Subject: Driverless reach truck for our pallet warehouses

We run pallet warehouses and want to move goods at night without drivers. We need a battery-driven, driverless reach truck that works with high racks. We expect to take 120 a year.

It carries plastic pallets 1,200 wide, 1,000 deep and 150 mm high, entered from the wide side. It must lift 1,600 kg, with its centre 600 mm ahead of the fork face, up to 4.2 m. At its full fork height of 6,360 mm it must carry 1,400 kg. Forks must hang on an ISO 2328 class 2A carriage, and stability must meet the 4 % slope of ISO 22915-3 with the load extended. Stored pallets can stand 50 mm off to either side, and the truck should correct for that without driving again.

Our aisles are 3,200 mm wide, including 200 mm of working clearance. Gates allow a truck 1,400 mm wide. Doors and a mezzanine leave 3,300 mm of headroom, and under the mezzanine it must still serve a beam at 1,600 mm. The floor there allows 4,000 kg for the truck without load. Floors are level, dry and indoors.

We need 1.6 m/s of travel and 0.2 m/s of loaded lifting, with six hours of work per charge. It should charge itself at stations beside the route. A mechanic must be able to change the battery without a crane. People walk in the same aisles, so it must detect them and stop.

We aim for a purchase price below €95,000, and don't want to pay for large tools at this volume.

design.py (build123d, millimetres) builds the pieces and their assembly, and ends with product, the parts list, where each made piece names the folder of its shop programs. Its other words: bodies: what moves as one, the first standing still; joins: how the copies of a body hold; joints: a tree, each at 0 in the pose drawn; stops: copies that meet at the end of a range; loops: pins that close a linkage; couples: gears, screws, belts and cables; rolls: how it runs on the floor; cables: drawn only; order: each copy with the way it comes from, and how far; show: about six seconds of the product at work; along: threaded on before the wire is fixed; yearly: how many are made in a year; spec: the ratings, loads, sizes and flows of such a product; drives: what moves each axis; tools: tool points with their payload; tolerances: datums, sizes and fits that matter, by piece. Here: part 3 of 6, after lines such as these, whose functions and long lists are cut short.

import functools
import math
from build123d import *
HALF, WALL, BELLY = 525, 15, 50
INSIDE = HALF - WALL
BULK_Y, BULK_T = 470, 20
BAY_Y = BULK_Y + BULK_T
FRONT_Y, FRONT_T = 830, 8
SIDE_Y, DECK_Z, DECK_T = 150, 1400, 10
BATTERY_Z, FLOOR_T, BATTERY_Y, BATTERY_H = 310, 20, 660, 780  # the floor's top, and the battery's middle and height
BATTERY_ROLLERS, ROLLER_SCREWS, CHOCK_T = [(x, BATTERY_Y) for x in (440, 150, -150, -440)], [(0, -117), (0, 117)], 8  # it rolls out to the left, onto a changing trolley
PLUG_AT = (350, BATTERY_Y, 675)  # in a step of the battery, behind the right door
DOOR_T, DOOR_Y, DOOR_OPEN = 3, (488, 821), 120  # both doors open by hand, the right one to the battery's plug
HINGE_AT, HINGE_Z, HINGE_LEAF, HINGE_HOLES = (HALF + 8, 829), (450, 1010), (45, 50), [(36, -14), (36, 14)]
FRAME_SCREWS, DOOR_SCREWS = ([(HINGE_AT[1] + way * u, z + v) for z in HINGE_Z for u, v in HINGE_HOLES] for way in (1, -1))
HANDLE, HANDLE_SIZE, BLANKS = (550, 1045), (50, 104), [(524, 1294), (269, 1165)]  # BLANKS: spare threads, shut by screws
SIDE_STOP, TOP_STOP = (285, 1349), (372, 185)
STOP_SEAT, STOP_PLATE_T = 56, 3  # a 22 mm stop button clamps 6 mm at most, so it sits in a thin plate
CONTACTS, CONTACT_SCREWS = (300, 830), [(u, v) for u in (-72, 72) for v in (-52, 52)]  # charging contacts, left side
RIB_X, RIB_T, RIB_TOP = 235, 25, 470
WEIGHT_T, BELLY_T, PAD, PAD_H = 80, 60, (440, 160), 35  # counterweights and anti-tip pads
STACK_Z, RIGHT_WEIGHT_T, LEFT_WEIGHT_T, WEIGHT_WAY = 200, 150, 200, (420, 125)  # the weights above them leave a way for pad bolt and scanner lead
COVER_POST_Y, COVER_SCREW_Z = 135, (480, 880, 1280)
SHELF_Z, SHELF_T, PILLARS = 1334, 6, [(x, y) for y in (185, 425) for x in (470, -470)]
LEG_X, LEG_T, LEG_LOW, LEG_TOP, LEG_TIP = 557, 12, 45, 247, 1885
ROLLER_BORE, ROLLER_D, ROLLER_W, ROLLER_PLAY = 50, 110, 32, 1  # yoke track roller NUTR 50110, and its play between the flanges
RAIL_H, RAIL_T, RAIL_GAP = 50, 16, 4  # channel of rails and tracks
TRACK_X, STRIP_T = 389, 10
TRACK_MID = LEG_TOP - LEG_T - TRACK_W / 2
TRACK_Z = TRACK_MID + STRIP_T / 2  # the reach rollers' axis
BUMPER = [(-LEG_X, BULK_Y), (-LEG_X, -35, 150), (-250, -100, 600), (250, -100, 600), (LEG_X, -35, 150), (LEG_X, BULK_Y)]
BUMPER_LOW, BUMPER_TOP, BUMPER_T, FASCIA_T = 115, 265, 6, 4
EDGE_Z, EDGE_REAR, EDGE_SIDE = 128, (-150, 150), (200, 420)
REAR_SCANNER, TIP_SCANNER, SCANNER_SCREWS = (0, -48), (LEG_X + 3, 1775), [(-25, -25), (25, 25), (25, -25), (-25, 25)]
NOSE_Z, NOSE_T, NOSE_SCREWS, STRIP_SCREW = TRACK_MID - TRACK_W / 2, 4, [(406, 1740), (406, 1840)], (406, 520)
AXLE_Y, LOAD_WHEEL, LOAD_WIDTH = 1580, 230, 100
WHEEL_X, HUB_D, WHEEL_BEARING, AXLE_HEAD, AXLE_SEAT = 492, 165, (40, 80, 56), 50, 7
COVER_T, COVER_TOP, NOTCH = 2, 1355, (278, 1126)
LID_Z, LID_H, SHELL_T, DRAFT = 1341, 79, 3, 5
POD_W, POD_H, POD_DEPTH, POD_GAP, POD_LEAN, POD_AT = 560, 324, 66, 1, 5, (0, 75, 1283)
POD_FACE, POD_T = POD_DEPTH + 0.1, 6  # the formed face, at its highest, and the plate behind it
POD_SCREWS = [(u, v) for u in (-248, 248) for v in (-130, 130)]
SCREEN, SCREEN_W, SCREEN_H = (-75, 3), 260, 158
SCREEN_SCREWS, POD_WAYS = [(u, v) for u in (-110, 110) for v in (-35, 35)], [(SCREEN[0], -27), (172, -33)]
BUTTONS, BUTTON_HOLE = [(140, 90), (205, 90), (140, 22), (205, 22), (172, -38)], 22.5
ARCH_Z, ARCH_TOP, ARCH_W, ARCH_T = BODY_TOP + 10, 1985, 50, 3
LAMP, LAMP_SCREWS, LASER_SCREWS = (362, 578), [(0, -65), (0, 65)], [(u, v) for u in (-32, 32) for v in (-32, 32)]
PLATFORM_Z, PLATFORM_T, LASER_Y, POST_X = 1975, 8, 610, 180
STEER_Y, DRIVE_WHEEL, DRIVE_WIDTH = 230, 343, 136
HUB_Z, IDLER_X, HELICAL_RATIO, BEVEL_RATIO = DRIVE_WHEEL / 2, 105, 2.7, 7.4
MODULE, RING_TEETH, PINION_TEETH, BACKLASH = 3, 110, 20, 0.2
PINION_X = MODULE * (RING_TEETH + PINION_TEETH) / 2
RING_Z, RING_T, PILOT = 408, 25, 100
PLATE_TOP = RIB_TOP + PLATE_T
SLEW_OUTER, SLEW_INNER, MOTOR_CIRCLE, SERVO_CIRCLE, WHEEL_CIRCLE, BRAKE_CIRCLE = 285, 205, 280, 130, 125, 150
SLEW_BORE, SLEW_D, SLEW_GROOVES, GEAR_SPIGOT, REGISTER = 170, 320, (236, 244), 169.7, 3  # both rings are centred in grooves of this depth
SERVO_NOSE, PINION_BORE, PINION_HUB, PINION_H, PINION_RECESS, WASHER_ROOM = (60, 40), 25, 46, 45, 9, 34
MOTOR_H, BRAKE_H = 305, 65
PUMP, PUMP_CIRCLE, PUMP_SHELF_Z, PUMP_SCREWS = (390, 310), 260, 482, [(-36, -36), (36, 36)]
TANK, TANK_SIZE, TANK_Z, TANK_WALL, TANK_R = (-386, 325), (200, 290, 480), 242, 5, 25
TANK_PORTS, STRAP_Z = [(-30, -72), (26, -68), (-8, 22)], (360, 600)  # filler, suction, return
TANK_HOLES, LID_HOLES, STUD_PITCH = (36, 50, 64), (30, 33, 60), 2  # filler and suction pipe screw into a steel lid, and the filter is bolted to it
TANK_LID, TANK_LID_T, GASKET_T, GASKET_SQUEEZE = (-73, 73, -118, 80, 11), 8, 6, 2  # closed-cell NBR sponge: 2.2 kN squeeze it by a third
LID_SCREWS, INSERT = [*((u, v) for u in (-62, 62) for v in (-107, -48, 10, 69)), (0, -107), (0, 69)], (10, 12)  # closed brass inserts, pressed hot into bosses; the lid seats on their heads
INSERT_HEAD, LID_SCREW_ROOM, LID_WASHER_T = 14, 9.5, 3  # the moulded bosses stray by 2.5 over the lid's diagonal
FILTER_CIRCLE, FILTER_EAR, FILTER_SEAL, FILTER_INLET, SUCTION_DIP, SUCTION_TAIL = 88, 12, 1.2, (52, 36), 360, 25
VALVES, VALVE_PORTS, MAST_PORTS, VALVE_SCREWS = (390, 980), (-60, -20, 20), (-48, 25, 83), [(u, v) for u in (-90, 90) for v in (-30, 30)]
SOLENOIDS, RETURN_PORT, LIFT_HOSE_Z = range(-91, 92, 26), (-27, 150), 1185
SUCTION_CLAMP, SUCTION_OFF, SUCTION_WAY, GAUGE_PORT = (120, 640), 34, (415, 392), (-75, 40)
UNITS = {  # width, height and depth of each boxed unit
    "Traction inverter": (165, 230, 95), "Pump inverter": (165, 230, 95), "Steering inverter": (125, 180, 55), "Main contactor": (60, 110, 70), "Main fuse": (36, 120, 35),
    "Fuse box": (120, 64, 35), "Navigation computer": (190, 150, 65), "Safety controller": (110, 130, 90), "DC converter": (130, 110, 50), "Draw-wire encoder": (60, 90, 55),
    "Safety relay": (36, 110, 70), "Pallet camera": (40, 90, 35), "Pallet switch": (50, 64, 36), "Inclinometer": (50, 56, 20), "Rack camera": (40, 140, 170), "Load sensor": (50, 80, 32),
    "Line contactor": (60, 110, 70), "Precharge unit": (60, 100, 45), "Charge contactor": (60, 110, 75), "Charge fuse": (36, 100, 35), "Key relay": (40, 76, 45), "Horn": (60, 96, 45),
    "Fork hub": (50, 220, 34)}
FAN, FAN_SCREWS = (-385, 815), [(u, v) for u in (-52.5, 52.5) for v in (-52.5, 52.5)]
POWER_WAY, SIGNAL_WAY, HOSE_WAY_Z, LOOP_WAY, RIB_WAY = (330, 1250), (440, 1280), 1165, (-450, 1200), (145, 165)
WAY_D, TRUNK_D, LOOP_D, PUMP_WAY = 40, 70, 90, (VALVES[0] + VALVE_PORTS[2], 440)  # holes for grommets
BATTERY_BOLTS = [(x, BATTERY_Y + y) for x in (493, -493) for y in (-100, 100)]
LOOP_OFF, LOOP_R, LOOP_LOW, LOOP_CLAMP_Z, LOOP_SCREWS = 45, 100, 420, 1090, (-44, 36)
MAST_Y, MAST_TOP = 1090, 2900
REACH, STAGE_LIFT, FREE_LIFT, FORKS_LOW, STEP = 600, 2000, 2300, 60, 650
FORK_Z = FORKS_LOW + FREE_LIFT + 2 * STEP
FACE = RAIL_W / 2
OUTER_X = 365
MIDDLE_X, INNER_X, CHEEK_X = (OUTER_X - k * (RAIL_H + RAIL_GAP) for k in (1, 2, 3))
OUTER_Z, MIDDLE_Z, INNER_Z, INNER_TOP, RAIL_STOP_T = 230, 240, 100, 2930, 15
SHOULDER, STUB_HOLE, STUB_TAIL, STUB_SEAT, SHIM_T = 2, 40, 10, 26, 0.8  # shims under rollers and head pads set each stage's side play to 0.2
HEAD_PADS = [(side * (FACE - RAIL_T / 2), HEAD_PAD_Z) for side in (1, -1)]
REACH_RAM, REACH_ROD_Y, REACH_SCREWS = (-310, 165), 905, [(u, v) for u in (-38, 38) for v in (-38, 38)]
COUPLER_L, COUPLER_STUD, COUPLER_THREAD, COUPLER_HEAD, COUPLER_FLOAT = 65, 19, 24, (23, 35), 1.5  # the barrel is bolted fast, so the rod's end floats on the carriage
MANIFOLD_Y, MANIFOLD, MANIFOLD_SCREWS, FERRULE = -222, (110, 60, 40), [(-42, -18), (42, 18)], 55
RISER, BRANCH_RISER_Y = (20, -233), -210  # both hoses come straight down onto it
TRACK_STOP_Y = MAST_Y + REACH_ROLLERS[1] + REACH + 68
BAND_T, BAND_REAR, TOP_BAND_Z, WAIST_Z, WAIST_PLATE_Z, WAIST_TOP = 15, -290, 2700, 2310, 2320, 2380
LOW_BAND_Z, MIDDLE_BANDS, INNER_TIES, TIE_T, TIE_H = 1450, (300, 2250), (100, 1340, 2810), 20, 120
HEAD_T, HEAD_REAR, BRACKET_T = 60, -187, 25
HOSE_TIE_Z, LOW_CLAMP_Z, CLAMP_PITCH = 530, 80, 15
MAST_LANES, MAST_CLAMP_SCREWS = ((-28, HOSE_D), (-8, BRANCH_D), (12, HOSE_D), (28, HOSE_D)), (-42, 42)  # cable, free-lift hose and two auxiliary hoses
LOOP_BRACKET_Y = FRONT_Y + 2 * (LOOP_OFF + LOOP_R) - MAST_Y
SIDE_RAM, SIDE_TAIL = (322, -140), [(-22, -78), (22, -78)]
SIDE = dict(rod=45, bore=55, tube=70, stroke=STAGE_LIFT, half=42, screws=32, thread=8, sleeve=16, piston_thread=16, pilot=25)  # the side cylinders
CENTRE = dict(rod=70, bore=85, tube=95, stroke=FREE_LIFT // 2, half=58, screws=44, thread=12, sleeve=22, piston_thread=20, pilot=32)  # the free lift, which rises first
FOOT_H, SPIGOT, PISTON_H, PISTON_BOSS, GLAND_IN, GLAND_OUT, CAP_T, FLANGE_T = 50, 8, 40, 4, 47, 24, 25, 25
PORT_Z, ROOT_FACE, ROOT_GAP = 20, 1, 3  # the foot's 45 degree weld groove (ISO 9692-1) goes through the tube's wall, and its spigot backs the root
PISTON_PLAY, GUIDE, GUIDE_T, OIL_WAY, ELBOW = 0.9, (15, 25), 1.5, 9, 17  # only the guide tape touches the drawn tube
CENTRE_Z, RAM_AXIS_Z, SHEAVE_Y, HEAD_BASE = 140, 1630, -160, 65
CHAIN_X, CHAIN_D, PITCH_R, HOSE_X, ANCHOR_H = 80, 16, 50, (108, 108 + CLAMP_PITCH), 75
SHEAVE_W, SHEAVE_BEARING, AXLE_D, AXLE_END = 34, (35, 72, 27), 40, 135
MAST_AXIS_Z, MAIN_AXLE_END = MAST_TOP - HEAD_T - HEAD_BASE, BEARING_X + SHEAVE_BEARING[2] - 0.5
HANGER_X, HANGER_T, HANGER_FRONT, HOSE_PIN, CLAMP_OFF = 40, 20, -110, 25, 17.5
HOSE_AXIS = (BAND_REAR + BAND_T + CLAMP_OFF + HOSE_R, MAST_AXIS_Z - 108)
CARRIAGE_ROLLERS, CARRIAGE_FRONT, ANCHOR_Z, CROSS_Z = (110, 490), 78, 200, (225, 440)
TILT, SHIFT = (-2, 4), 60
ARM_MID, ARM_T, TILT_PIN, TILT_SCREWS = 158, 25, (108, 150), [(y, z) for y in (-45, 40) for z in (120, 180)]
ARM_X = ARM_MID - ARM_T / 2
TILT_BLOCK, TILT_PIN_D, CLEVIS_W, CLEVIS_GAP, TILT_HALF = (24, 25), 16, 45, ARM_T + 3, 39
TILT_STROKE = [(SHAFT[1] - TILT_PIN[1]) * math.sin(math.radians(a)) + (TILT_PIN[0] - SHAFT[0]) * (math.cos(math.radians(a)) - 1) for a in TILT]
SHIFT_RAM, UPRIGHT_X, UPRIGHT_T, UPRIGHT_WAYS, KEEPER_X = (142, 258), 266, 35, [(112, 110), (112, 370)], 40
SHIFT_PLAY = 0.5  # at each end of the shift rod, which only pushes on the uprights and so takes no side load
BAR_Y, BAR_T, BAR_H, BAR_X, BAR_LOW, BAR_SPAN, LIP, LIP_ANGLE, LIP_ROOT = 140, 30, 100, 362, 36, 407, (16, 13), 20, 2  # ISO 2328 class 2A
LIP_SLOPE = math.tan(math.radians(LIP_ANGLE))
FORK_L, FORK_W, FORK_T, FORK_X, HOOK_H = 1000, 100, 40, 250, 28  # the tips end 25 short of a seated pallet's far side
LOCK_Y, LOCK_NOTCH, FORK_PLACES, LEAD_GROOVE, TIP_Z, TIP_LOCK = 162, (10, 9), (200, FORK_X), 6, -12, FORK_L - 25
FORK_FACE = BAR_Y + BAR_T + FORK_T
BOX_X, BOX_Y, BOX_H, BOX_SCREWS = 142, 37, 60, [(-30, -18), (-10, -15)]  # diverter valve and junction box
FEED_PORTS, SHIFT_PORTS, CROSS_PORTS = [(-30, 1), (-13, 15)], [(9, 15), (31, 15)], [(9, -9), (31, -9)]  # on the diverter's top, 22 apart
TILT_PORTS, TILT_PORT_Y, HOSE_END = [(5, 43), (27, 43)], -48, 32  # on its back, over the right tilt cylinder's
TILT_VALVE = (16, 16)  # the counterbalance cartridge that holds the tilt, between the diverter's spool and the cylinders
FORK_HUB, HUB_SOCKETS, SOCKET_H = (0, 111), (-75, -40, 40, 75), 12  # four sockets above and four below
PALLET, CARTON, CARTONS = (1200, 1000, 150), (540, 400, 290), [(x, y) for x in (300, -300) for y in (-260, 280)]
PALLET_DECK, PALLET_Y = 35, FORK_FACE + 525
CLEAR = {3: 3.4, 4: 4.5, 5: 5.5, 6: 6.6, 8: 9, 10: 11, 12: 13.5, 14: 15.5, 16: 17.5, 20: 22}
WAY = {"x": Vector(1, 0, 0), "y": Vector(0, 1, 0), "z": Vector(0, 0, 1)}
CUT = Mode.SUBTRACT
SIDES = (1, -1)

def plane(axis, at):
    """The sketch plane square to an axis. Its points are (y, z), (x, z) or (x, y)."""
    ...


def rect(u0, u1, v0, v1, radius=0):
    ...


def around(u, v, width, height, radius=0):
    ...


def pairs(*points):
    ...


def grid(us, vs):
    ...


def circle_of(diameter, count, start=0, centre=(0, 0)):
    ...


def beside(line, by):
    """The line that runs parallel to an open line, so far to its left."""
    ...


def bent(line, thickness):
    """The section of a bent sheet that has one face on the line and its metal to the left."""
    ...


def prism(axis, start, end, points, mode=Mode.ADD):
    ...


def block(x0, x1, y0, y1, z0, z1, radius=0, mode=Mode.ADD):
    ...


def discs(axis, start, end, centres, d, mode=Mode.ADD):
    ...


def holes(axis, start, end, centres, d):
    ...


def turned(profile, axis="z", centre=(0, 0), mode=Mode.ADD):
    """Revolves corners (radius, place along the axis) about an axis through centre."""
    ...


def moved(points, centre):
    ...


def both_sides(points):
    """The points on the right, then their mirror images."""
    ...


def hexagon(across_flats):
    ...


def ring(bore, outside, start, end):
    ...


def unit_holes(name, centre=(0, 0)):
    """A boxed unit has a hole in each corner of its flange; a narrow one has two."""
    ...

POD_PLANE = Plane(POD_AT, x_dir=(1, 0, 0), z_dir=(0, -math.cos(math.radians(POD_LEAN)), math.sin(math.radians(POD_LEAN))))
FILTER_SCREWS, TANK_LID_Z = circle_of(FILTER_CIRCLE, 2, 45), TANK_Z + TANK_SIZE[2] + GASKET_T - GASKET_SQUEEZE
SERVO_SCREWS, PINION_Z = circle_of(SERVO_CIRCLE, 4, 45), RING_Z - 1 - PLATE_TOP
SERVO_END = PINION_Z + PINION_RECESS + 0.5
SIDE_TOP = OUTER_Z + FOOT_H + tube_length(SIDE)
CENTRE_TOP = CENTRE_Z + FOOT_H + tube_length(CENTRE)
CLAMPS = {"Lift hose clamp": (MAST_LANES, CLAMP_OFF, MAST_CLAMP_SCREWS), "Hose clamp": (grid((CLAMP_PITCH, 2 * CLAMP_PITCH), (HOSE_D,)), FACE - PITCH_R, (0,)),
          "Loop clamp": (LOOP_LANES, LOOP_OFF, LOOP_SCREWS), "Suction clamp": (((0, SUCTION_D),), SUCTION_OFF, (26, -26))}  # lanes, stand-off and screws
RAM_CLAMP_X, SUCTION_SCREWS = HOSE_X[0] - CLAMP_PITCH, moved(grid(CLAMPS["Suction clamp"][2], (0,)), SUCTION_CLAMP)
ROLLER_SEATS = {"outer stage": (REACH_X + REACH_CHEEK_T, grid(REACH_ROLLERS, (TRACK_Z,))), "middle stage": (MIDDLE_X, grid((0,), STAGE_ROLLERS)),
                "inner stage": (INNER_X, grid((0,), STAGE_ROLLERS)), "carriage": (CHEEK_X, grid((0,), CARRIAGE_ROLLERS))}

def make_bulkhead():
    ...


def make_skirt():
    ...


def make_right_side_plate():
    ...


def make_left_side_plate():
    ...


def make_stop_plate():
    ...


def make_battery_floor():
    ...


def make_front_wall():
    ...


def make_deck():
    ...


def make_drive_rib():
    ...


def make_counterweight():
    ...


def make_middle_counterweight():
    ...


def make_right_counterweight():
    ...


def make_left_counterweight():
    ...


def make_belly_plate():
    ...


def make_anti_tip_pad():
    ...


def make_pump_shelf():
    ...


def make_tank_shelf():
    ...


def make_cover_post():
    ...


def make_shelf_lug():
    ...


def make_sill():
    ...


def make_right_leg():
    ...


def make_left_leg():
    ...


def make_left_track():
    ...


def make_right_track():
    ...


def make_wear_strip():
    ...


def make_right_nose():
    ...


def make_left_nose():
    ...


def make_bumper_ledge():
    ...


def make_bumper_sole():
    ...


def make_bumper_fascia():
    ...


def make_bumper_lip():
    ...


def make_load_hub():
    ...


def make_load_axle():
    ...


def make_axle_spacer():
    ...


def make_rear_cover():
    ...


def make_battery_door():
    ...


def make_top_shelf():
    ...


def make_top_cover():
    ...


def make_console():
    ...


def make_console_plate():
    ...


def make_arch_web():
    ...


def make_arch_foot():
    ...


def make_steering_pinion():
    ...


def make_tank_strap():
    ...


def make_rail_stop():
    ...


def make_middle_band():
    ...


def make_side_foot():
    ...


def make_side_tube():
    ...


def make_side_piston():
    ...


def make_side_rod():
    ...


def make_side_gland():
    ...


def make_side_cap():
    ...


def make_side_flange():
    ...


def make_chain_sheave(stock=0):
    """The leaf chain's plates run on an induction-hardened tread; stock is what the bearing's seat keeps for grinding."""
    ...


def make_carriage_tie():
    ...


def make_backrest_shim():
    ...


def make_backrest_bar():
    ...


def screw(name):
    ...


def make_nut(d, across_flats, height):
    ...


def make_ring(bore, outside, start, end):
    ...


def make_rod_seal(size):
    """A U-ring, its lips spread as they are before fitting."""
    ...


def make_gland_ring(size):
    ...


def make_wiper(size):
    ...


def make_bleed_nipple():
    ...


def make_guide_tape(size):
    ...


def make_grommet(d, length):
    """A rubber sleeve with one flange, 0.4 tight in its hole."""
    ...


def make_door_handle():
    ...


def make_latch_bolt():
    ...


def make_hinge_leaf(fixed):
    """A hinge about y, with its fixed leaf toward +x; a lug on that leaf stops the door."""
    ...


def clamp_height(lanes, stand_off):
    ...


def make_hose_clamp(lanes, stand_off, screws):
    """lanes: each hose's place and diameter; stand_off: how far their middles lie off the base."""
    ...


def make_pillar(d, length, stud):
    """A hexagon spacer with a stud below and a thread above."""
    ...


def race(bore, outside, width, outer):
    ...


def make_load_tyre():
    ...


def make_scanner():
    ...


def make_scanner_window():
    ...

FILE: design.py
def make_contact_edge():
    with BuildPart() as p:
        prism("z", EDGE_Z - 8, EDGE_Z + 8, bent([(-LEG_X, 455), *BUMPER[1:-1], (LEG_X, 455)], -14))
        for d, depth in ((CLEAR[4], 0), (8, 8)):
            holes("y", -115, -100 - depth, grid(EDGE_REAR, (EDGE_Z,)), d)
            for side in SIDES:
                holes("x", side * (LEG_X + depth), side * (LEG_X + 15), grid(EDGE_SIDE, (EDGE_Z,)), d)
    return p.part


def make_battery():
    x, y, z = PLUG_AT
    with BuildPart() as p:
        block(-480, 480, y - 140, y + 140, 0, BATTERY_H, 8)
        block(x - 60, 480, y - 140, y + 140, z - 75, BATTERY_H, mode=CUT)
        prism("x", x - 60, x, around(y, z, 100, 70, 5))  # the socket
        prism("x", x - 40, x, around(y, z, 80, 50, 5), CUT)
        block(-505, 505, y - 120, y + 120, 0, 10)
        holes("z", 0, 10, BATTERY_BOLTS, CLEAR[10])
        prism("y", y - 6, y + 6, [(-480, 90), (-520, 100, 15), (-520, 140, 15), (-480, 150)])  # the pulling eye
        holes("y", y - 6, y + 6, [(-500, 120)], 20)
    return p.part


def make_battery_plug():
    with BuildPart() as p:
        prism("x", -39, 0, around(0, 0, 80.04, 50.04, 5))
        prism("x", 0, 70, around(0, 0, 100, 70, 5))
        prism("z", -8, 8, rect(70, 125, -50, 50, 10))
        prism("z", -8, 8, rect(72, 110, -42, 42, 5), CUT)
    return p.part


def make_battery_roller_frame():
    with BuildPart() as p:
        prism("z", 0, 3, around(0, 0, 64, 252, 6))
        prism("z", -26, 0, around(0, 0, 46, 216, 3))
        prism("z", -26, 3, around(0, 0, 42, 201), CUT)
        discs("y", -102, 102, [(0, CHOCK_T - 20)], 12)
        holes("z", 0, 3, ROLLER_SCREWS, CLEAR[6])
    return p.part


def make_battery_roller():
    with BuildPart() as p:
        turned(ring(12.1, 40, -100, 100), "y", (0, CHOCK_T - 20))
    return p.part


def make_button(mushroom):
    head = [(15, 0), (15, 10), (20, 10), (20, 19), (14, 25), (0, 26)] if mushroom else [(14.5, 0), (14.5, 8), (11, 9), (11, 11), (0, 11)]
    with BuildPart() as p:
        turned([(0, -50), (10, -50), (10, -12), (11, -12), (11, 0), *head])
    return p.part


def make_key_switch():
    with BuildPart() as p:
        add(make_button(False))
        prism("x", -1, 1, [(-4, 11), (4, 11), (4, 15), (10, 19, 3), (10, 33, 6), (-10, 33, 6), (-10, 19, 3), (-4, 15)])
    return p.part


def make_touchscreen():
    with BuildPart() as p:
        prism("z", 0, POD_DEPTH + 1, around(0, 0, SCREEN_W, SCREEN_H, 4))
        prism("z", POD_DEPTH - 1, POD_DEPTH + 1, around(0, 0, SCREEN_W - 18, SCREEN_H - 18), CUT)
        holes("z", 0, 12, SCREEN_SCREWS, 5)
    return p.part


def make_screen_glass():
    with BuildPart() as p:
        prism("z", POD_DEPTH - 1, POD_DEPTH + 0.5, around(0, 0, SCREEN_W - 18, SCREEN_H - 18))
    return p.part


def make_lamp():
    with BuildPart() as p:
        block(-28, 28, -90, 90, 0, 48, 24)
        fillet(p.edges().group_by(Axis.Z)[-1], 18)
        holes("z", 0, 48, LAMP_SCREWS, CLEAR[5])
        holes("z", 24, 48, LAMP_SCREWS, 10)
    return p.part


def make_navigation_laser():
    with BuildPart() as p:
        turned([(0, 0), (55, 0), (55, 50), (50, 55), (40, 55), (44, 82), (50, 82), (50, 88), (0, 90)])
        holes("z", 0, 12, LASER_SCREWS, 5)
    return p.part


def make_antenna():
    with BuildPart() as p:
        turned([(0, -10), (3, -10), (3, 0), (22, 0), (22, 8), (9, 48), (0, 50)])
    return p.part


def make_unit(name):
    """A boxed unit on a flange, with a strip of sockets on its face."""
    width, height, depth = UNITS[name]
    with BuildPart() as p:
        prism("z", 0, 5, around(0, 0, width, height, 4))
        prism("z", 5, depth, around(0, 0, width, height - 32, 4))
        holes("z", 0, 5, unit_holes(name), CLEAR[5])
        prism("z", depth - 4, depth, around(0, 0, 0.7 * width, max(14, height / 5), 2), CUT)
    return p.part


def make_rack_camera():
    width, _, depth = UNITS["Rack camera"]
    with BuildPart() as p:
        add(make_unit("Rack camera"))
        for v in range(-40, 41, 16):  # cooling ribs on its back
            block(-width / 2, 4 - width / 2, v - 4, v + 4, 15, depth - 55, mode=CUT)
    return p.part


def make_fan():
    with BuildPart() as p:
        prism("z", 0, 25, around(0, 0, 120, 120, 6))
        holes("z", 0, 25, [(0, 0)], 112)
        holes("z", 0, 25, FAN_SCREWS, CLEAR[4])
        discs("z", 0, 25, [(0, 0)], 44)
        with PolarLocations(0, 3):
            Box(114, 6, 4, align=(Align.CENTER, Align.CENTER, Align.MIN))
    return p.part


def make_fan_guard():
    with BuildPart() as p:
        for d in range(30, 120, 16):
            turned(ring(d - 2, d + 2, 0, 2))
        with PolarLocations(0, 2, 45, 180):
            Box(142, 2, 2, align=(Align.CENTER, Align.CENTER, Align.MIN))
        discs("z", 0, 2, FAN_SCREWS, 9)
        holes("z", 0, 2, FAN_SCREWS, CLEAR[4])
    return p.part


def make_charging_contacts():
    with BuildPart() as p:
        prism("z", 0, 25, around(0, 0, 164, 124, 8))
        holes("z", 0, 25, CONTACT_SCREWS, CLEAR[6])
        for v in (-24, 24):
            prism("z", 25, 30, around(0, v, 120, 26, 5))
        prism("z", 25, 28, around(0, 0, 80, 8, 3))  # the pilot, which meets the charger last and leaves it first
    return p.part


def make_valve_block():
    with BuildPart() as p:
        prism("z", 0, 70, around(0, 0, 210, 80))
        holes("z", 0, 70, VALVE_SCREWS, CLEAR[8])
        discs("z", 70, 135, grid(SOLENOIDS, (0,)), 24)
        discs("z", 70, RETURN_PORT[1] + 12, [(0, RETURN_PORT[0])], 24)  # the return line's elbow
        discs("x", -25, 0, [RETURN_PORT], 22)
        holes("y", 26, 40, [GAUGE_PORT], 14)
        discs("y", 40, 60, grid(MAST_PORTS, (40,)), 22)
        discs("y", -60, -40, grid(VALVE_PORTS, (26,)), 22)
    return p.part


def make_pressure_sensor():
    with BuildPart() as p:
        discs("z", -12, 0, [(0, 0)], 14)
        prism("z", 0, 12, hexagon(22))
        turned([(0, 12), (10, 12), (10, 50), (6, 52), (6, 60), (0, 60)])
    return p.part


def make_tank_insert():
    with BuildPart() as p:
        discs("z", -INSERT[1], 0, [(0, 0)], INSERT[0] + 0.08)
        discs("z", 0, GASKET_T - GASKET_SQUEEZE, [(0, 0)], INSERT_HEAD)
        holes("z", 1.5 - INSERT[1], GASKET_T, [(0, 0)], 6)
    return p.part


def make_filler_cap():
    with BuildPart() as p:
        turned([(0, -14), (LID_HOLES[0] / 2, -14), (LID_HOLES[0] / 2, 0), (19, 0), (19, 8), (23, 8), (23, 37), (20, 40), (0, 40)])
    return p.part


def make_suction_pipe():
    with BuildPart() as p:
        prism("z", 0, 12, hexagon(41))
        discs("z", -14, 0, [(0, 0)], LID_HOLES[1])
        discs("z", -SUCTION_DIP, SUCTION_TAIL, [(0, 0)], 30)
        holes("z", -SUCTION_DIP, SUCTION_TAIL, [(0, 0)], 24)
    return p.part


def make_suction_strainer():
    with BuildPart() as p:
        turned([(0, -95), (23, -95), (23, 15), (15, 15), (15, -5), (21, -5), (21, -92), (0, -92)])
    return p.part


def make_return_filter():
    with BuildPart() as p:  # the element comes out upward, under a screw cap
        turned([(0, -330), (12, -330), (12, -125), (29, -115), (29, 0), (36, 0), (36, 54), (38, 54), (38, 64), (34, 68), (0, 68)])
        with Locations(Rot(0, 0, 45)):
            Box(FILTER_CIRCLE, 16, FILTER_EAR, align=(Align.CENTER, Align.CENTER, Align.MIN))
        discs("z", 0, FILTER_EAR, FILTER_SCREWS, 16)
        holes("z", 0, FILTER_EAR, FILTER_SCREWS, CLEAR[6])
        discs("x", 0, FILTER_INLET[0], [(0, FILTER_INLET[1])], 30)
        prism("z", 68, 78, hexagon(24))
    return p.part


def make_hose_fitting():
    with BuildPart() as p:
        prism("z", 0, 8, hexagon(22))
        discs("z", -9, 24, [(0, 0)], 16)
        holes("z", -9, 24, [(0, 0)], OIL_WAY)
    return p.part


def make_hose_elbow():
    with BuildPart() as p:
        block(-10, 10, -10, 10, 0, 27, 3)
        discs("z", -9, 0, [(0, 0)], 16)
        discs("y", 0, 30, [(0, ELBOW)], 16)
        holes("z", -9, ELBOW + 4, [(0, 0)], OIL_WAY)
        holes("y", 0, 30, [(0, ELBOW)], OIL_WAY + 1)
    return p.part


def motor_case(d, height, circle, ear):
    """An upright motor on four ears, with a slotted end bell."""
    turned([(0, 0), (d / 2, 0), (d / 2, height - 70), (d / 2 + 8, height - 70), (d / 2 + 8, height - 8), (d / 2, height), (0, height)])
    with PolarLocations(0, 2, 45, 180):
        Box(circle, 28, ear, align=(Align.CENTER, Align.CENTER, Align.MIN))
    discs("z", 0, ear, circle_of(circle, 4, 45), 28)
    holes("z", 0, ear, circle_of(circle, 4, 45), CLEAR[10])
    with Locations((0, 0, height - 38)), PolarLocations(d / 2 + 8, 20):
        Box(12, 12, 40, mode=CUT)


def make_traction_motor():
    with BuildPart() as p:
        motor_case(220, MOTOR_H, MOTOR_CIRCLE, 15)
        discs("z", -15, 0, [(0, 0)], PILOT - 0.05)
        holes("z", 45, 255, [(0, 0)], 131)
        holes("z", -15, MOTOR_H, [(0, 0)], 30.1)
        holes("z", MOTOR_H - 14, MOTOR_H, circle_of(BRAKE_CIRCLE, 3), 6)
    return p.part


def make_traction_rotor():
    with BuildPart() as p:
        turned([(0, -55), (11, -55), (11.98, -54), (11.98, -24), (15, -24), (15, 45.2), (65, 45.2), (65, 254.8), (15, 254.8), (15, MOTOR_H + 29), (14, MOTOR_H + 30), (0, MOTOR_H + 30)])
        block(8, 15, -3.97, 3.97, -52, -26)  # keys, 8 x 7
        block(11, 18, -3.97, 3.97, MOTOR_H + 8, MOTOR_H + 28)
    return p.part


def make_brake():
    with BuildPart() as p:
        turned([(22, 0), (85, 0), (85, BRAKE_H - 3), (82, BRAKE_H), (22, BRAKE_H), (22, 26), (65, 26), (65, 12), (22, 12)])
        holes("z", 0, BRAKE_H, circle_of(BRAKE_CIRCLE, 3), CLEAR[6])
    return p.part


def make_brake_disc():
    with BuildPart() as p:
        turned(ring(30.04, 128, 12.2, 25.8))
        block(0, 18.3, -4, 4, 12, 26, mode=CUT)
    return p.part


def make_pump_motor():
    with BuildPart() as p:
        motor_case(210, 350, PUMP_CIRCLE, 14)
        holes("z", 0, 18, PUMP_SCREWS, 10)
    return p.part


def make_gear_pump():
    with BuildPart() as p:
        turned([(0, -115), (36, -115), (40, -111), (40, -12), (65, -12), (65, 0), (0, 0)])
        holes("z", -12, 0, PUMP_SCREWS, CLEAR[10])
    return p.part


def make_gearbox_case():
    with BuildPart() as p:
        discs("z", 352, RING_Z - 3, [(0, 0)], 260)
        discs("z", 352, RING_Z - 3, [(IDLER_X, 0)], 172)
        turned([(0, RING_Z - 3), (115, RING_Z - 3), (115, RING_Z), (PILOT / 2 - 0.03, RING_Z), (PILOT / 2 - 0.03, RING_Z + 20), (0, RING_Z + 20)])
        prism("x", 75, 160, [(-105, 352), (-105, HUB_Z - 105, 104), (105, HUB_Z - 105, 104), (105, 352)])
        discs("x", 45, 75, [(0, HUB_Z)], 120)
        holes("z", RING_Z - 14, RING_Z, circle_of(SLEW_INNER, 8, 22.5), 10)
        for centre, start, end, d in (((0, 0), 357, RING_Z + 20, 40.1), ((0, 0), 367.8, 392.2, 60), ((IDLER_X, 0), 244.8, 400.2, 24.1), ((IDLER_X, 0), 367.8, 392.2, 156)):
            holes("z", start, end, [centre], d)
        holes("x", 45, 151, [(0, HUB_Z)], 50.1)
        holes("x", 81.8, 94, [(0, HUB_Z)], 176)
    return p.part


def make_gearbox_input():
    with BuildPart() as p:
        turned([(0, 358), (20, 358), (20, 368), (28, 368), (28, 392), (20, 392), (20, RIB_TOP), (12, RIB_TOP), (12, RIB_TOP - 32), (0, RIB_TOP - 32)])
        block(0, 15.3, -4, 4, RIB_TOP - 30, RIB_TOP, mode=CUT)
    return p.part


def make_gearbox_idler():
    with BuildPart() as p:
        turned([(0, 245), (12, 245), (12, 368), (76.7, 368), (76.7, 392), (12, 392), (12, 400), (0, 400)])
    return p.part


def make_gearbox_output():
    with BuildPart() as p:
        turned([(0, 2), (39, 2), (39.95, 3), (39.95, 20), (80, 20), (80, 44.8), (25, 44.8), (25, 82), (85, 82), (85, 92), (25, 92), (25, 150), (0, 150)])
        holes("z", 20, 40, circle_of(WHEEL_CIRCLE, 5), 12)
    return p.part


def make_drive_wheel():
    half = DRIVE_WIDTH / 2
    with BuildPart() as p:
        turned([(40, 0), (115, 0), (122, -half), (HUB_Z - 12, -half), (HUB_Z, 10 - half), (HUB_Z, half - 10), (HUB_Z - 12, half), (122, half), (115, 20), (40, 20)])
        holes("z", 0, 20, circle_of(WHEEL_CIRCLE, 5), CLEAR[12])
    return p.part

def make_slewing_ring(outer):
    low, high, gap = RING_Z + RING_T, RIB_TOP, 0.05 if outer else 0
    rim, bore = SLEW_D / 2 - 0.1, SLEW_BORE / 2 + 0.02
    track = [(120 + gap, low + 12 - gap), (126 + gap, (low + high) / 2), (120 + gap, high - 12 + gap)]
    with BuildPart() as p:
        if outer:
            turned([(120 + gap, low + 4), *track, (120 + gap, high + REGISTER), (rim - 0.5, high + REGISTER), (rim, high + REGISTER - 0.5), (rim, low + 4)])
            holes("z", high - 25, high + REGISTER, circle_of(SLEW_OUTER, 8, 22.5), 10)
        else:
            turned([(120, low - REGISTER), *track, (120, high - 4), (bore, high - 4), (bore, low - REGISTER + 0.5), (bore + 0.5, low - REGISTER)])
            holes("z", low - REGISTER, high, circle_of(SLEW_INNER, 8, 22.5), CLEAR[10])
            holes("z", high - 15, high, circle_of(SLEW_INNER, 8, 22.5), 17)
    return p.part


def make_servo_case(body):
    """The steering gearmotor or its check encoder, which share a flange. The nose carries the output bearing down to the pinion."""
    pilot, nose = SERVO_NOSE[0] / 2 - 0.02, -SERVO_NOSE[1]
    with BuildPart() as p:
        turned([(0, nose), (pilot - 1, nose), (pilot, nose + 1), (pilot, 0), *body, (0, body[-1][1])])
        block(-55, 55, -55, 55, 0, 10, 9)
        holes("z", 0, 10, SERVO_SCREWS, CLEAR[8])
        turned([(0, nose), (17.55, nose), (17.55, 14.9), (22, 14.9), (22, 30.1), (0, 30.1)], mode=CUT)
    return p.part


def make_servo_shaft():
    r, shoulder = PINION_BORE / 2 - 0.01, PINION_Z + PINION_H
    with BuildPart() as p:
        turned([(0, SERVO_END), (r - 0.5, SERVO_END), (r, SERVO_END + 0.5), (r, shoulder), (17.5, shoulder), (17.5, 15), (21.9, 15), (21.9, 30), (0, 30)])
        block(8.5, PINION_BORE / 2 + 3, -3.98, 3.98, SERVO_END + 1.5, shoulder - 2)  # key, 8 x 7
        holes("z", SERVO_END, SERVO_END + 22, [(0, 0)], 10)
    return p.part


def make_reach_barrel():
    with BuildPart() as p:
        discs("y", 130, 860, [(0, 0)], 60)
        prism("y", BAY_Y, BAY_Y + 20, around(0, 0, 100, 100, 8))
        holes("y", 160, 200 + REACH, [(0, 0)], 50)
        holes("y", 200, 860, [(0, 0)], 32.1)
        holes("y", BAY_Y, BAY_Y + 20, REACH_SCREWS, CLEAR[12])
    return p.part


def make_reach_rod():
    with BuildPart() as p:
        turned([(0, 160), (24.95, 160), (24.95, 200), (16, 200), (16, REACH_ROD_Y), (8, REACH_ROD_Y), (8, REACH_ROD_Y - 26), (0, REACH_ROD_Y - 26)], "y")
    return p.part


def make_coupler_stud():
    with BuildPart() as p:
        discs("z", -COUPLER_STUD, COUPLER_HEAD[0], [(0, 0)], 16)
        prism("z", 0, 10, hexagon(24))
        discs("z", *COUPLER_HEAD, [(0, 0)], 24)
    return p.part


def make_coupler_housing():
    with BuildPart() as p:
        discs("z", 15, COUPLER_L, [(0, 0)], 32)
        holes("z", 15, COUPLER_HEAD[0], [(0, 0)], 16 + 2 * COUPLER_FLOAT)
        holes("z", *COUPLER_HEAD, [(0, 0)], 24 + 2 * COUPLER_FLOAT)
        holes("z", COUPLER_L - COUPLER_THREAD, COUPLER_L, [(0, 0)], 16)
        for side in SIDES:  # spanner flats
            prism("z", COUPLER_L - 15, COUPLER_L, around(side * 16, 0, 5, 32), CUT)
    return p.part


def make_tilt_barrel():
    z = TILT_PIN[1]
    with BuildPart() as p:
        block(-25, 25, -60, 55, z - TILT_HALF, z + TILT_HALF)
        holes("y", -45, -33 + TILT_STROKE[1] - TILT_STROKE[0], [(0, z)], 40.1)
        holes("y", -45, 55, [(0, z)], 35.1)
        holes("x", -25, 25, TILT_SCREWS, CLEAR[8])
        holes("x", -25, -16, TILT_SCREWS, 14)
    return p.part


def make_tilt_plunger():
    y, z = TILT_PIN
    rear = -45 - TILT_STROKE[0]
    with BuildPart() as p:
        turned([(0, rear), (20, rear), (20, rear + 12), (17.5, rear + 12), (17.5, y - 36), (0, y - 36)], "y", (0, z))
        prism("x", -CLEVIS_W / 2, CLEVIS_W / 2, [(y - 36, z - 18), (y + 18, z - 18, 12), (y + 18, z + 18, 12), (y - 36, z + 18)])
        block(-CLEVIS_GAP / 2, CLEVIS_GAP / 2, y - 27, y + 18, z - 20, z + 20, mode=CUT)
        holes("x", -CLEVIS_W, CLEVIS_W, [TILT_PIN], TILT_PIN_D - 0.04)
    return p.part


def make_shift_barrel():
    with BuildPart() as p:
        prism("x", -ARM_X, ARM_X, around(0, 0, 50, 74, 5))
        holes("x", -SHIFT - 15, SHIFT + 15, [(0, 0)], 40.1)
        holes("x", -ARM_X, ARM_X, [(0, 0)], 20.1)
        for side in SIDES:
            holes("x", side * ARM_X, side * (ARM_X - 20), [(0, -27), (0, 27)], 8)
    return p.part


def make_shift_rod():
    with BuildPart() as p:
        discs("x", SHIFT_PLAY - UPRIGHT_X, UPRIGHT_X - SHIFT_PLAY, [(0, 0)], 20)
        chamfer(p.edges().filter_by(GeomType.CIRCLE), 4)
        discs("x", -15, 15, [(0, 0)], 40)
    return p.part


def hose_end(axis, face, way, centres, nut, ferrule, length):
    """Nuts and crimped ferrules of hoses on 24 degree cones (ISO 8434-1)."""
    for centre in centres:
        prism(axis, face + way * 3, face + way * 15, moved(hexagon(nut), centre))
    discs(axis, face, face + way * length, centres, ferrule)


def make_diverter_valve():
    with BuildPart() as p:
        block(-39, 40, -25, 25, 0, BOX_H, 4)
        holes("z", 0, BOX_H, BOX_SCREWS, CLEAR[6])
        hose_end("z", BOX_H, 1, FEED_PORTS + SHIFT_PORTS + CROSS_PORTS, 14, 12, HOSE_END)
        hose_end("y", -25, -1, TILT_PORTS, 14, 12, HOSE_END)
        discs("y", -63, -25, [(-22, 20)], 32)  # the solenoid
        prism("y", -40, -25, moved(hexagon(22), TILT_VALVE))
        discs("y", -61, -40, [TILT_VALVE], 19)
    return p.part


def make_junction_box():
    with BuildPart() as p:
        block(-40, 39, -25, 25, 0, BOX_H, 4)
        holes("z", 0, BOX_H, [(-u, v) for u, v in BOX_SCREWS], CLEAR[6])
        discs("z", BOX_H, BOX_H + SOCKET_H, [(-u, v) for u, v in FEED_PORTS + SHIFT_PORTS + CROSS_PORTS[:1]], 12)
    return p.part


def make_fork_hub():
    width, _, depth = UNITS["Fork hub"]
    with BuildPart() as p:
        add(make_unit("Fork hub"))
        discs("x", -width / 2 - SOCKET_H, width / 2 + SOCKET_H, grid(HUB_SOCKETS, (depth / 2,)), 12)
    return p.part


def make_lift_manifold():
    width, depth, height = MANIFOLD
    with BuildPart() as p:
        prism("z", 0, height, around(0, 0, width, depth, 3))
        holes("z", 0, height, MANIFOLD_SCREWS, CLEAR[8])
        hose_end("z", height, 1, [(RISER[0], RISER[1] - MANIFOLD_Y)], 27, 25, FERRULE)
        hose_end("z", height, 1, [(MAST_LANES[1][0], BRANCH_RISER_Y - MANIFOLD_Y)], 22, 21, FERRULE)
        for side in SIDES:
            hose_end("x", side * width / 2, side, [(0, PORT_Z)], 22, 21, FERRULE)
    return p.part


def make_chain_anchor():
    with BuildPart() as p:  # slotted and drilled for the inner links and the 5.95 pin of BL544 (ISO 4347 LH1044)
        turned([(0, -55), (7, -55), (8, -54), (8, 28), (0, 28)])
        prism("x", -13, 13, [(-10, 28), (10, 28), (10, ANCHOR_H, 6), (-10, ANCHOR_H, 6)])
        for side in SIDES:
            block(side * 2.3, side * 7.5, -10, 10, ANCHOR_H - 18, ANCHOR_H, mode=CUT)
        holes("x", -13, 13, [(0, ANCHOR_H - 8)], 6)
    return p.part


def make_fork():
    """A forged fork with the hooks of ISO 2328 class 2A; the tip sensor's lead lies in a groove on the blade's neutral line."""
    half, top, back, neutral = FORK_W / 2, BAR_LOW + BAR_SPAN, -FORK_T, -FORK_T / 2
    with BuildPart() as p:
        prism("x", -half, half, [(back, back, 45), (500, back), (FORK_L, 2 * TIP_Z), (FORK_L, 0), (0, 0, 20), (0, top + HOOK_H, 10), (back, top + HOOK_H)])
        for z, up in ((top, 1), (BAR_LOW - 1, -1)):
            claw, nose = back - LIP[0] - 0.5, z - up * (LIP[1] - 1)
            prism("x", -half, half, [(back, z), (claw, z), (claw - (LIP[1] - 1) * LIP_SLOPE, nose), (back - BAR_T, nose), (back - BAR_T, z + up * HOOK_H, 5), (back, z + up * HOOK_H)])
        for side in SIDES:
            prism("x", side * half, side * (half - LEAD_GROOVE), bent(beside([(back, neutral), (500, neutral), (FORK_L - 44, TIP_Z)], -LEAD_GROOVE / 2), LEAD_GROOVE), CUT)
        holes("z", top, top + HOOK_H, [(0, LOCK_Y - FORK_FACE)], 8)
        holes("y", FORK_L - 44, FORK_L, [(0, TIP_Z)], 12)
        holes("x", -half, half, [(FORK_L - 44, TIP_Z)], 11)
        holes("z", back, TIP_Z, [(0, TIP_LOCK)], 4)
    return p.part


def make_tip_sensor():
    with BuildPart() as p:
        discs("z", -33, -1, [(0, 0)], 12)
        block(-6, 6, -0.8, 0.8, -3, 0, mode=CUT)
    return p.part


def make_pallet():
    width, depth, height = PALLET
    with BuildPart() as p:
        block(-width / 2, width / 2, -depth / 2, depth / 2, 0, PALLET_DECK, 20)
        for y in (70 - depth / 2, 0, depth / 2 - 70):
            prism("z", PALLET_DECK - height, 0, around(0, y, width, 140, 20))
        for side in SIDES:
            prism("y", -depth / 2, depth / 2, rect(side * 80, side * 450, PALLET_DECK + 20 - height, 0, 15), CUT)
    return p.part


def make_carton():
    with BuildPart() as p:
        prism("z", 0, CARTON[2], around(0, 0, *CARTON[:2]))
        chamfer(p.edges(), 3)
        prism("z", 5, CARTON[2] - 5, around(0, 0, CARTON[0] - 10, CARTON[1] - 10), CUT)
    return p.part


# ---------------------------------------------------------------- assembly
def on(way, face, centres, part, frame=Location()):
    """Copies of a part that stand on a face, with their z pointing the given way."""
    out, across = WAY[way[1]] * (1 if way[0] == "+" else -1), WAY["y" if way[1] == "x" else "x"]
    return [frame * Location(Plane(plane(way[1], face).from_local_coords((*centre, 0)), x_dir=across, z_dir=out)) * part for centre in centres]


def outward(x, centres, part, frame=Location()):
    """The same on both sides of the truck, the right first; a negative x points them inward."""
    return on("+x", x, centres, part, frame) + on("-x", -x, centres, part, frame)


def inward(x, centres, part, frame=Location()):
    return on("-x", x, centres, part, frame) + on("+x", -x, centres, part, frame)


def twice(x, part, frame=Location(), y=0, z=0):
    return [frame * Pos(side * x, y, z) * part for side in SIDES]


def rails(x, part, frame):
    return [frame * Pos(side * x, 0, 0) * Rot(0, 0, side * 90) * part for side in SIDES]


if __name__ == "__main__":
    drive, mast = Pos(0, STEER_Y, 0), Pos(0, MAST_Y, 0)
    middle, inner, carriage = (mast * Pos(0, 0, z) for z in (STEP, 2 * STEP, FORK_Z))
    ram, pod, flip = inner * Pos(0, 0, CENTRE["stroke"]), Location(POD_PLANE), Rot(0, 180, 0)
    console = pod * Pos(0, 0, POD_GAP)
    axles = [middle * Pos(0, SHEAVE_Y, MAST_AXIS_Z), ram * Pos(0, 0, RAM_AXIS_Z)]
    hose_axis, hangers = middle * Pos(0, *HOSE_AXIS), pairs((HANGER_X + HANGER_T / 2, 0))
    servos = [drive * Pos(side * PINION_X, 0, PLATE_TOP) for side in SIDES]
    mesh = Rot(0, 0, 180 / PINION_TEETH)
    hub = drive * Pos(0, 0, HUB_Z)
    wheels = [(AXLE_Y, LOAD_WHEEL / 2)]
    feet = [*(mast * Pos(*at, OUTER_Z) for at in pairs(SIDE_RAM)), inner * Pos(0, 0, CENTRE_Z) * Rot(0, 0, -90)]
    mouths = [*(mast * Pos(*at, SIDE_TOP) for at in pairs(SIDE_RAM)), inner * Pos(0, 0, CENTRE_TOP)]
    pistons = [*(middle * Pos(*at, OUTER_Z + FOOT_H + SPIGOT) for at in pairs(SIDE_RAM)), ram * Pos(0, 0, CENTRE_Z + FOOT_H + SPIGOT)]
    tubes = [at * Pos(0, 0, FOOT_H) * Rot(0, 0, turn) for at, turn in zip(feet, (-45, 45, 0))]
    sizes = [SIDE, SIDE, CENTRE]
    frames = {"outer stage": mast, "middle stage": middle, "inner stage": inner, "carriage": carriage}
    on_stubs = lambda part, off: [s for body, (x, centres) in ROLLER_SEATS.items() for s in outward(x + off, centres, part, frames[body])]
    on_heads = lambda part, off: inward(OUTER_X - RAIL_H - off, HEAD_PADS, part, mast) + inward(MIDDLE_X - RAIL_H - off, HEAD_PADS, part, middle)
    roller_end = SHOULDER + SHIM_T + ROLLER_W
    anchors = [frame * Pos(side * CHAIN_X, y, z) for frame, y, z in ((mast, SHEAVE_Y - PITCH_R, WAIST_PLATE_Z + BRACKET_T), (inner, SHEAVE_Y + PITCH_R, INNER_Z + TIE_H),
                                                                    (inner, -PITCH_R, CENTRE_TOP), (carriage, PITCH_R, ANCHOR_Z + BRACKET_T)) for side in SIDES]
    scanners = [Pos(*REAR_SCANNER, BUMPER_LOW + BUMPER_T), *(Pos(*at, NOSE_Z) for at in pairs(TIP_SCANNER))]
    tank = Pos(*TANK, TANK_Z + TANK_SIZE[2] / 2)
    lid = Pos(*TANK, TANK_LID_Z)
    filler, suction, returns = (lid * Pos(*port, TANK_LID_T) for port in TANK_PORTS)
    pump = Pos(*PUMP, PUMP_SHELF_Z)
    boxes = [carriage * Pos(side * BOX_X, BOX_Y, ANCHOR_Z + BRACKET_T) for side in SIDES]
    load = carriage * Pos(0, PALLET_Y, 0)
    fork_front, arch_cap = BAR_Y + BAR_T, ARCH_TOP + 6
    wire_encoder, button_nut, rail_stop = make_unit("Draw-wire encoder"), make_nut(22, 27, 5), make_rail_stop()
    stop_button, web, scanner, window, pinion, servo_shaft = make_button(True), make_arch_web(), make_scanner(), make_scanner_window(), make_steering_pinion(), make_servo_shaft()
    side_foot, side_tube, side_flange, side_piston, side_rod = make_side_foot(), make_side_tube(), make_side_flange(), make_side_piston(), make_side_rod()
    side_gland, side_cap, side_wiper, side_seal, side_ring = make_side_gland(), make_side_cap(), make_wiper(SIDE), make_rod_seal(SIDE), make_gland_ring(SIDE)
    fitting, nipple, roller_frame, battery_roller = make_hose_fitting(), make_bleed_nipple(), make_battery_roller_frame(), make_battery_roller()
    chain_sheave, anchor, middle_weight, lying = make_chain_sheave(), make_chain_anchor(), make_middle_counterweight(), Rot(0, 0, 90)
    inner_race, outer_race, washer, anchor_nut = race(*SHEAVE_BEARING, False), race(*SHEAVE_BEARING, True), make_ring(10.5, 30, 0, 2.5), make_nut(16, 24, 14.8)
    weight, foot, carton, strap = make_counterweight(), make_arch_foot(), make_carton(), make_tank_strap()
    cover_washer, side_tape = make_ring(6.4, 18, 0, 1.6), make_guide_tape(SIDE)
    mast_clamp, ram_clamp, loop_clamp = (make_hose_clamp(*CLAMPS[name]) for name in ("Lift hose clamp", "Hose clamp", "Loop clamp"))
    grommet, short_grommet, trunk_grommet = make_grommet(WAY_D, 25), make_grommet(WAY_D, 10), make_grommet(TRUNK_D, BULK_T)
    barrel, about, rest_shim = make_tilt_barrel(), Rot(0, 0, 180), make_backrest_shim()
    clamps = {"Lift hose clamp": on("+y", BAND_REAR + BAND_T, [(0, LOW_BAND_Z + LOW_CLAMP_Z)], Location(), mast) + on("-y", -FACE - TIE_T, [(0, HOSE_TIE_Z)], Location(), inner),
              "Hose clamp": [at * turn for at, turn in zip(on("+y", -FACE, pairs((RAM_CLAMP_X, HOSE_TIE_Z)), Location(), inner), (Rot(), about))],
              "Loop clamp": on("+y", FRONT_Y, [(LOOP_WAY[0], LOOP_CLAMP_Z)], Location()) + on("-y", LOOP_BRACKET_Y, [(LOOP_WAY[0], LOOP_CLAMP_Z)], Location(), mast),
              "Suction clamp": on("-y", BULK_Y, [SUCTION_CLAMP], Location())}
    clamp_screws = lambda size, *names: [at * Pos(x, 0, clamp_height(*CLAMPS[name][:2])) * screw(size) for name in names for at in clamps[name] for x in CLAMPS[name][2]]
    middle_band, carriage_tie, backrest_bar, lug, reach_screw = make_middle_band(), make_carriage_tie(), make_backrest_bar(), make_shelf_lug(), screw("Rod bolt")

    assembly = Compound(children=[
        Location() * make_bulkhead(),  # Bulkhead-1
        Location() * make_skirt(),  # Skirt-1
        Pos(INSIDE, 0, 0) * make_right_side_plate(),  # Right side plate-1
        Pos(-HALF, 0, 0) * make_left_side_plate(),  # Left side plate-1
        *outward(HALF, [SIDE_STOP], make_stop_plate()),  # Stop plate
        *outward(HALF, BLANKS, screw("Blanking screw")),  # Blanking screw
        Pos(0, 0, BATTERY_Z - FLOOR_T) * make_battery_floor(),  # Battery floor-1
        Pos(0, FRONT_Y - FRONT_T, 0) * make_front_wall(),  # Front wall-1
        Pos(0, 0, DECK_Z) * make_deck(),  # Deck-1
        *twice(RIB_X + RIB_T / 2, make_drive_rib(), Pos(-RIB_T / 2, 0, 0)),  # Drive rib
        *[Pos(0, 0, BELLY + WEIGHT_T / 2) * turn * weight for turn in (Rot(), flip)],  # Counterweight
        *[Pos(0, 0, (BELLY + WEIGHT_T + STACK_Z) / 2) * turn * middle_weight for turn in (Rot(), flip)],  # Middle counterweight
        Pos(0, 0, STACK_Z) * make_right_counterweight(),  # Right counterweight-1
        Pos(0, 0, STACK_Z) * make_left_counterweight(),  # Left counterweight-1
        Location() * make_belly_plate(),  # Belly plate-1
        *on("+z", BELLY, pairs(PAD), make_anti_tip_pad()),  # Anti-tip pad
        *on("+z", BELLY + WEIGHT_T, pairs(PAD), screw("Pad bolt")),  # Pad bolt
        Pos(0, 0, PUMP_SHELF_Z) * make_pump_shelf(),  # Pump shelf-1
        Pos(0, 0, TANK_Z) * make_tank_shelf(),  # Tank shelf-1
        *twice(HALF - COVER_T - 6, make_cover_post()),  # Cover post
        *[Pos(x, y, SHELF_Z) * Rot(0, 0, 180 * (x < 0)) * lug for x, y in PILLARS],  # Shelf lug
        *twice(HALF + 10, make_sill(), z=BATTERY_Z),  # Sill
        Location() * make_right_leg(),  # Right leg-1
        Location() * make_left_leg(),  # Left leg-1
        Pos(TRACK_X + RAIL_H, 0, TRACK_MID) * flip * make_right_track(),  # Right track-1
        Pos(-TRACK_X - RAIL_H, 0, TRACK_MID) * make_left_track(),  # Left track-1
        *twice(STRIP_SCREW[0], make_wear_strip(), z=NOSE_Z + RAIL_T),  # Wear strip
        *on("-z", NOSE_Z, pairs(STRIP_SCREW), screw("Strip screw")),  # Strip screw
        *inward(TRACK_X + RAIL_H - RAIL_T, [(TRACK_STOP_Y, TRACK_Z)], screw("Track stop")),  # Track stop
        Location() * make_right_nose(),  # Right nose-1
        Location() * make_left_nose(),  # Left nose-1
        *on("-z", NOSE_Z - NOSE_T, both_sides(NOSE_SCREWS), screw("Nose screw")),  # Nose screw
        Pos(0, 0, BUMPER_TOP - BUMPER_T) * make_bumper_ledge(),  # Bumper ledge-1
        Pos(0, 0, BUMPER_LOW) * make_bumper_sole(),  # Bumper sole-1
        Location() * make_bumper_fascia(),  # Bumper fascia-1
        Location() * make_bumper_lip(),  # Bumper lip-1
        Location() * make_contact_edge(),  # Contact edge-1
        *on("-y", -108, grid(EDGE_REAR, (EDGE_Z,)), screw("Edge screw")) + outward(LEG_X + 8, grid(EDGE_SIDE, (EDGE_Z,)), screw("Edge screw")),  # Edge screw
        *[at * scanner for at in scanners],  # Safety scanner
        *[at * window for at in scanners],  # Scanner window
        *[s for at, t in zip(scanners, (BUMPER_T, NOSE_T, NOSE_T)) for s in on("-z", -t, SCANNER_SCREWS, screw("Scanner screw"), at)]
        + on("-z", PLATFORM_Z, moved(LASER_SCREWS, (0, LASER_Y)), screw("Scanner screw")),  # Scanner screw
        *outward(WHEEL_X, wheels, make_load_hub()),  # Load hub
        *outward(WHEEL_X, wheels, make_load_tyre()),  # Load tyre
        *outward(WHEEL_X - WHEEL_BEARING[2] / 2, wheels, race(*WHEEL_BEARING, False)),  # Wheel bearing cone
        *outward(WHEEL_X - WHEEL_BEARING[2] / 2, wheels, race(*WHEEL_BEARING, True)),  # Wheel bearing cup
        *outward(WHEEL_X, wheels, make_axle_spacer()),  # Axle spacer
        *outward(WHEEL_X, wheels, make_load_axle()),  # Load axle
        *inward(TRACK_X + RAIL_H - RAIL_T, wheels, screw("Load axle screw")),  # Load axle screw

        Location() * make_rear_cover(),  # Rear cover-1
        *twice(HALF + DOOR_T / 2, make_battery_door()),  # Battery door
        *outward(HALF + DOOR_T, [HANDLE], make_door_handle()),  # Door handle
        *outward(HALF + DOOR_T, [HANDLE], make_latch_bolt()),  # Latch bolt
        *outward(HINGE_AT[0], grid(HINGE_AT[1:], HINGE_Z), make_hinge_leaf(True)),  # Hinge frame leaf
        *outward(HINGE_AT[0], grid(HINGE_AT[1:], HINGE_Z), make_hinge_leaf(False)),  # Hinge door leaf
        *outward(HINGE_AT[0], DOOR_SCREWS, screw("Door screw")),  # Door screw
        *inward(HALF, DOOR_SCREWS, make_nut(6, 10, 5.2)),  # Door nut
        *outward(HINGE_AT[0], FRAME_SCREWS, screw("Hinge screw")),  # Hinge screw
        *outward(HALF, grid((COVER_POST_Y,), COVER_SCREW_Z), screw("Cover screw"))
        + on("+z", LID_Z + LID_H + 1.6, PILLARS, screw("Cover screw")) + on("+z", POD_FACE + 1.6, POD_SCREWS, screw("Cover screw"), console),  # Cover screw
        *on("+z", LID_Z + LID_H, PILLARS, cover_washer) + on("+z", POD_FACE, POD_SCREWS, cover_washer, console),  # Cover washer
        Pos(0, 0, SHELF_Z) * make_top_shelf(),  # Top shelf-1
        *on("+z", SHELF_Z + SHELF_T, PILLARS, make_pillar(6, LID_Z + LID_H - SHELL_T - SHELF_Z - SHELF_T, 15)),  # Cover pillar
        Pos(0, 0, LID_Z) * make_top_cover(),  # Top cover-1
        pod * make_console_plate(),  # Console plate-1
        *on("+z", 0, POD_SCREWS, make_pillar(6, POD_GAP + POD_DEPTH - SHELL_T, 8), pod),  # Console pillar
        console * make_console(),  # Console-1
        pod * Pos(*SCREEN) * make_touchscreen(),  # Touchscreen-1
        pod * Pos(*SCREEN) * make_screen_glass(),  # Screen glass-1
        *on("+z", POD_FACE, BUTTONS[:3], make_button(False), console),  # Push button
        *on("+z", POD_FACE, BUTTONS[3:4], make_button(False), console),  # Reset button
        *on("+z", POD_FACE, BUTTONS[4:], make_key_switch(), console),  # Key switch
        *outward(HALF + 2, [SIDE_STOP], stop_button) + on("+z", LID_Z + LID_H, [TOP_STOP], stop_button),  # Emergency stop button
        *outward(HALF, [SIDE_STOP], make_ring(BUTTON_HOLE, 70, 0, 2)),  # Stop collar
        *inward(HALF - STOP_PLATE_T, [SIDE_STOP], button_nut) + on("-z", LID_Z + LID_H - SHELL_T, [TOP_STOP], button_nut) + on("-z", POD_DEPTH - SHELL_T, BUTTONS, button_nut, console),  # Button nut
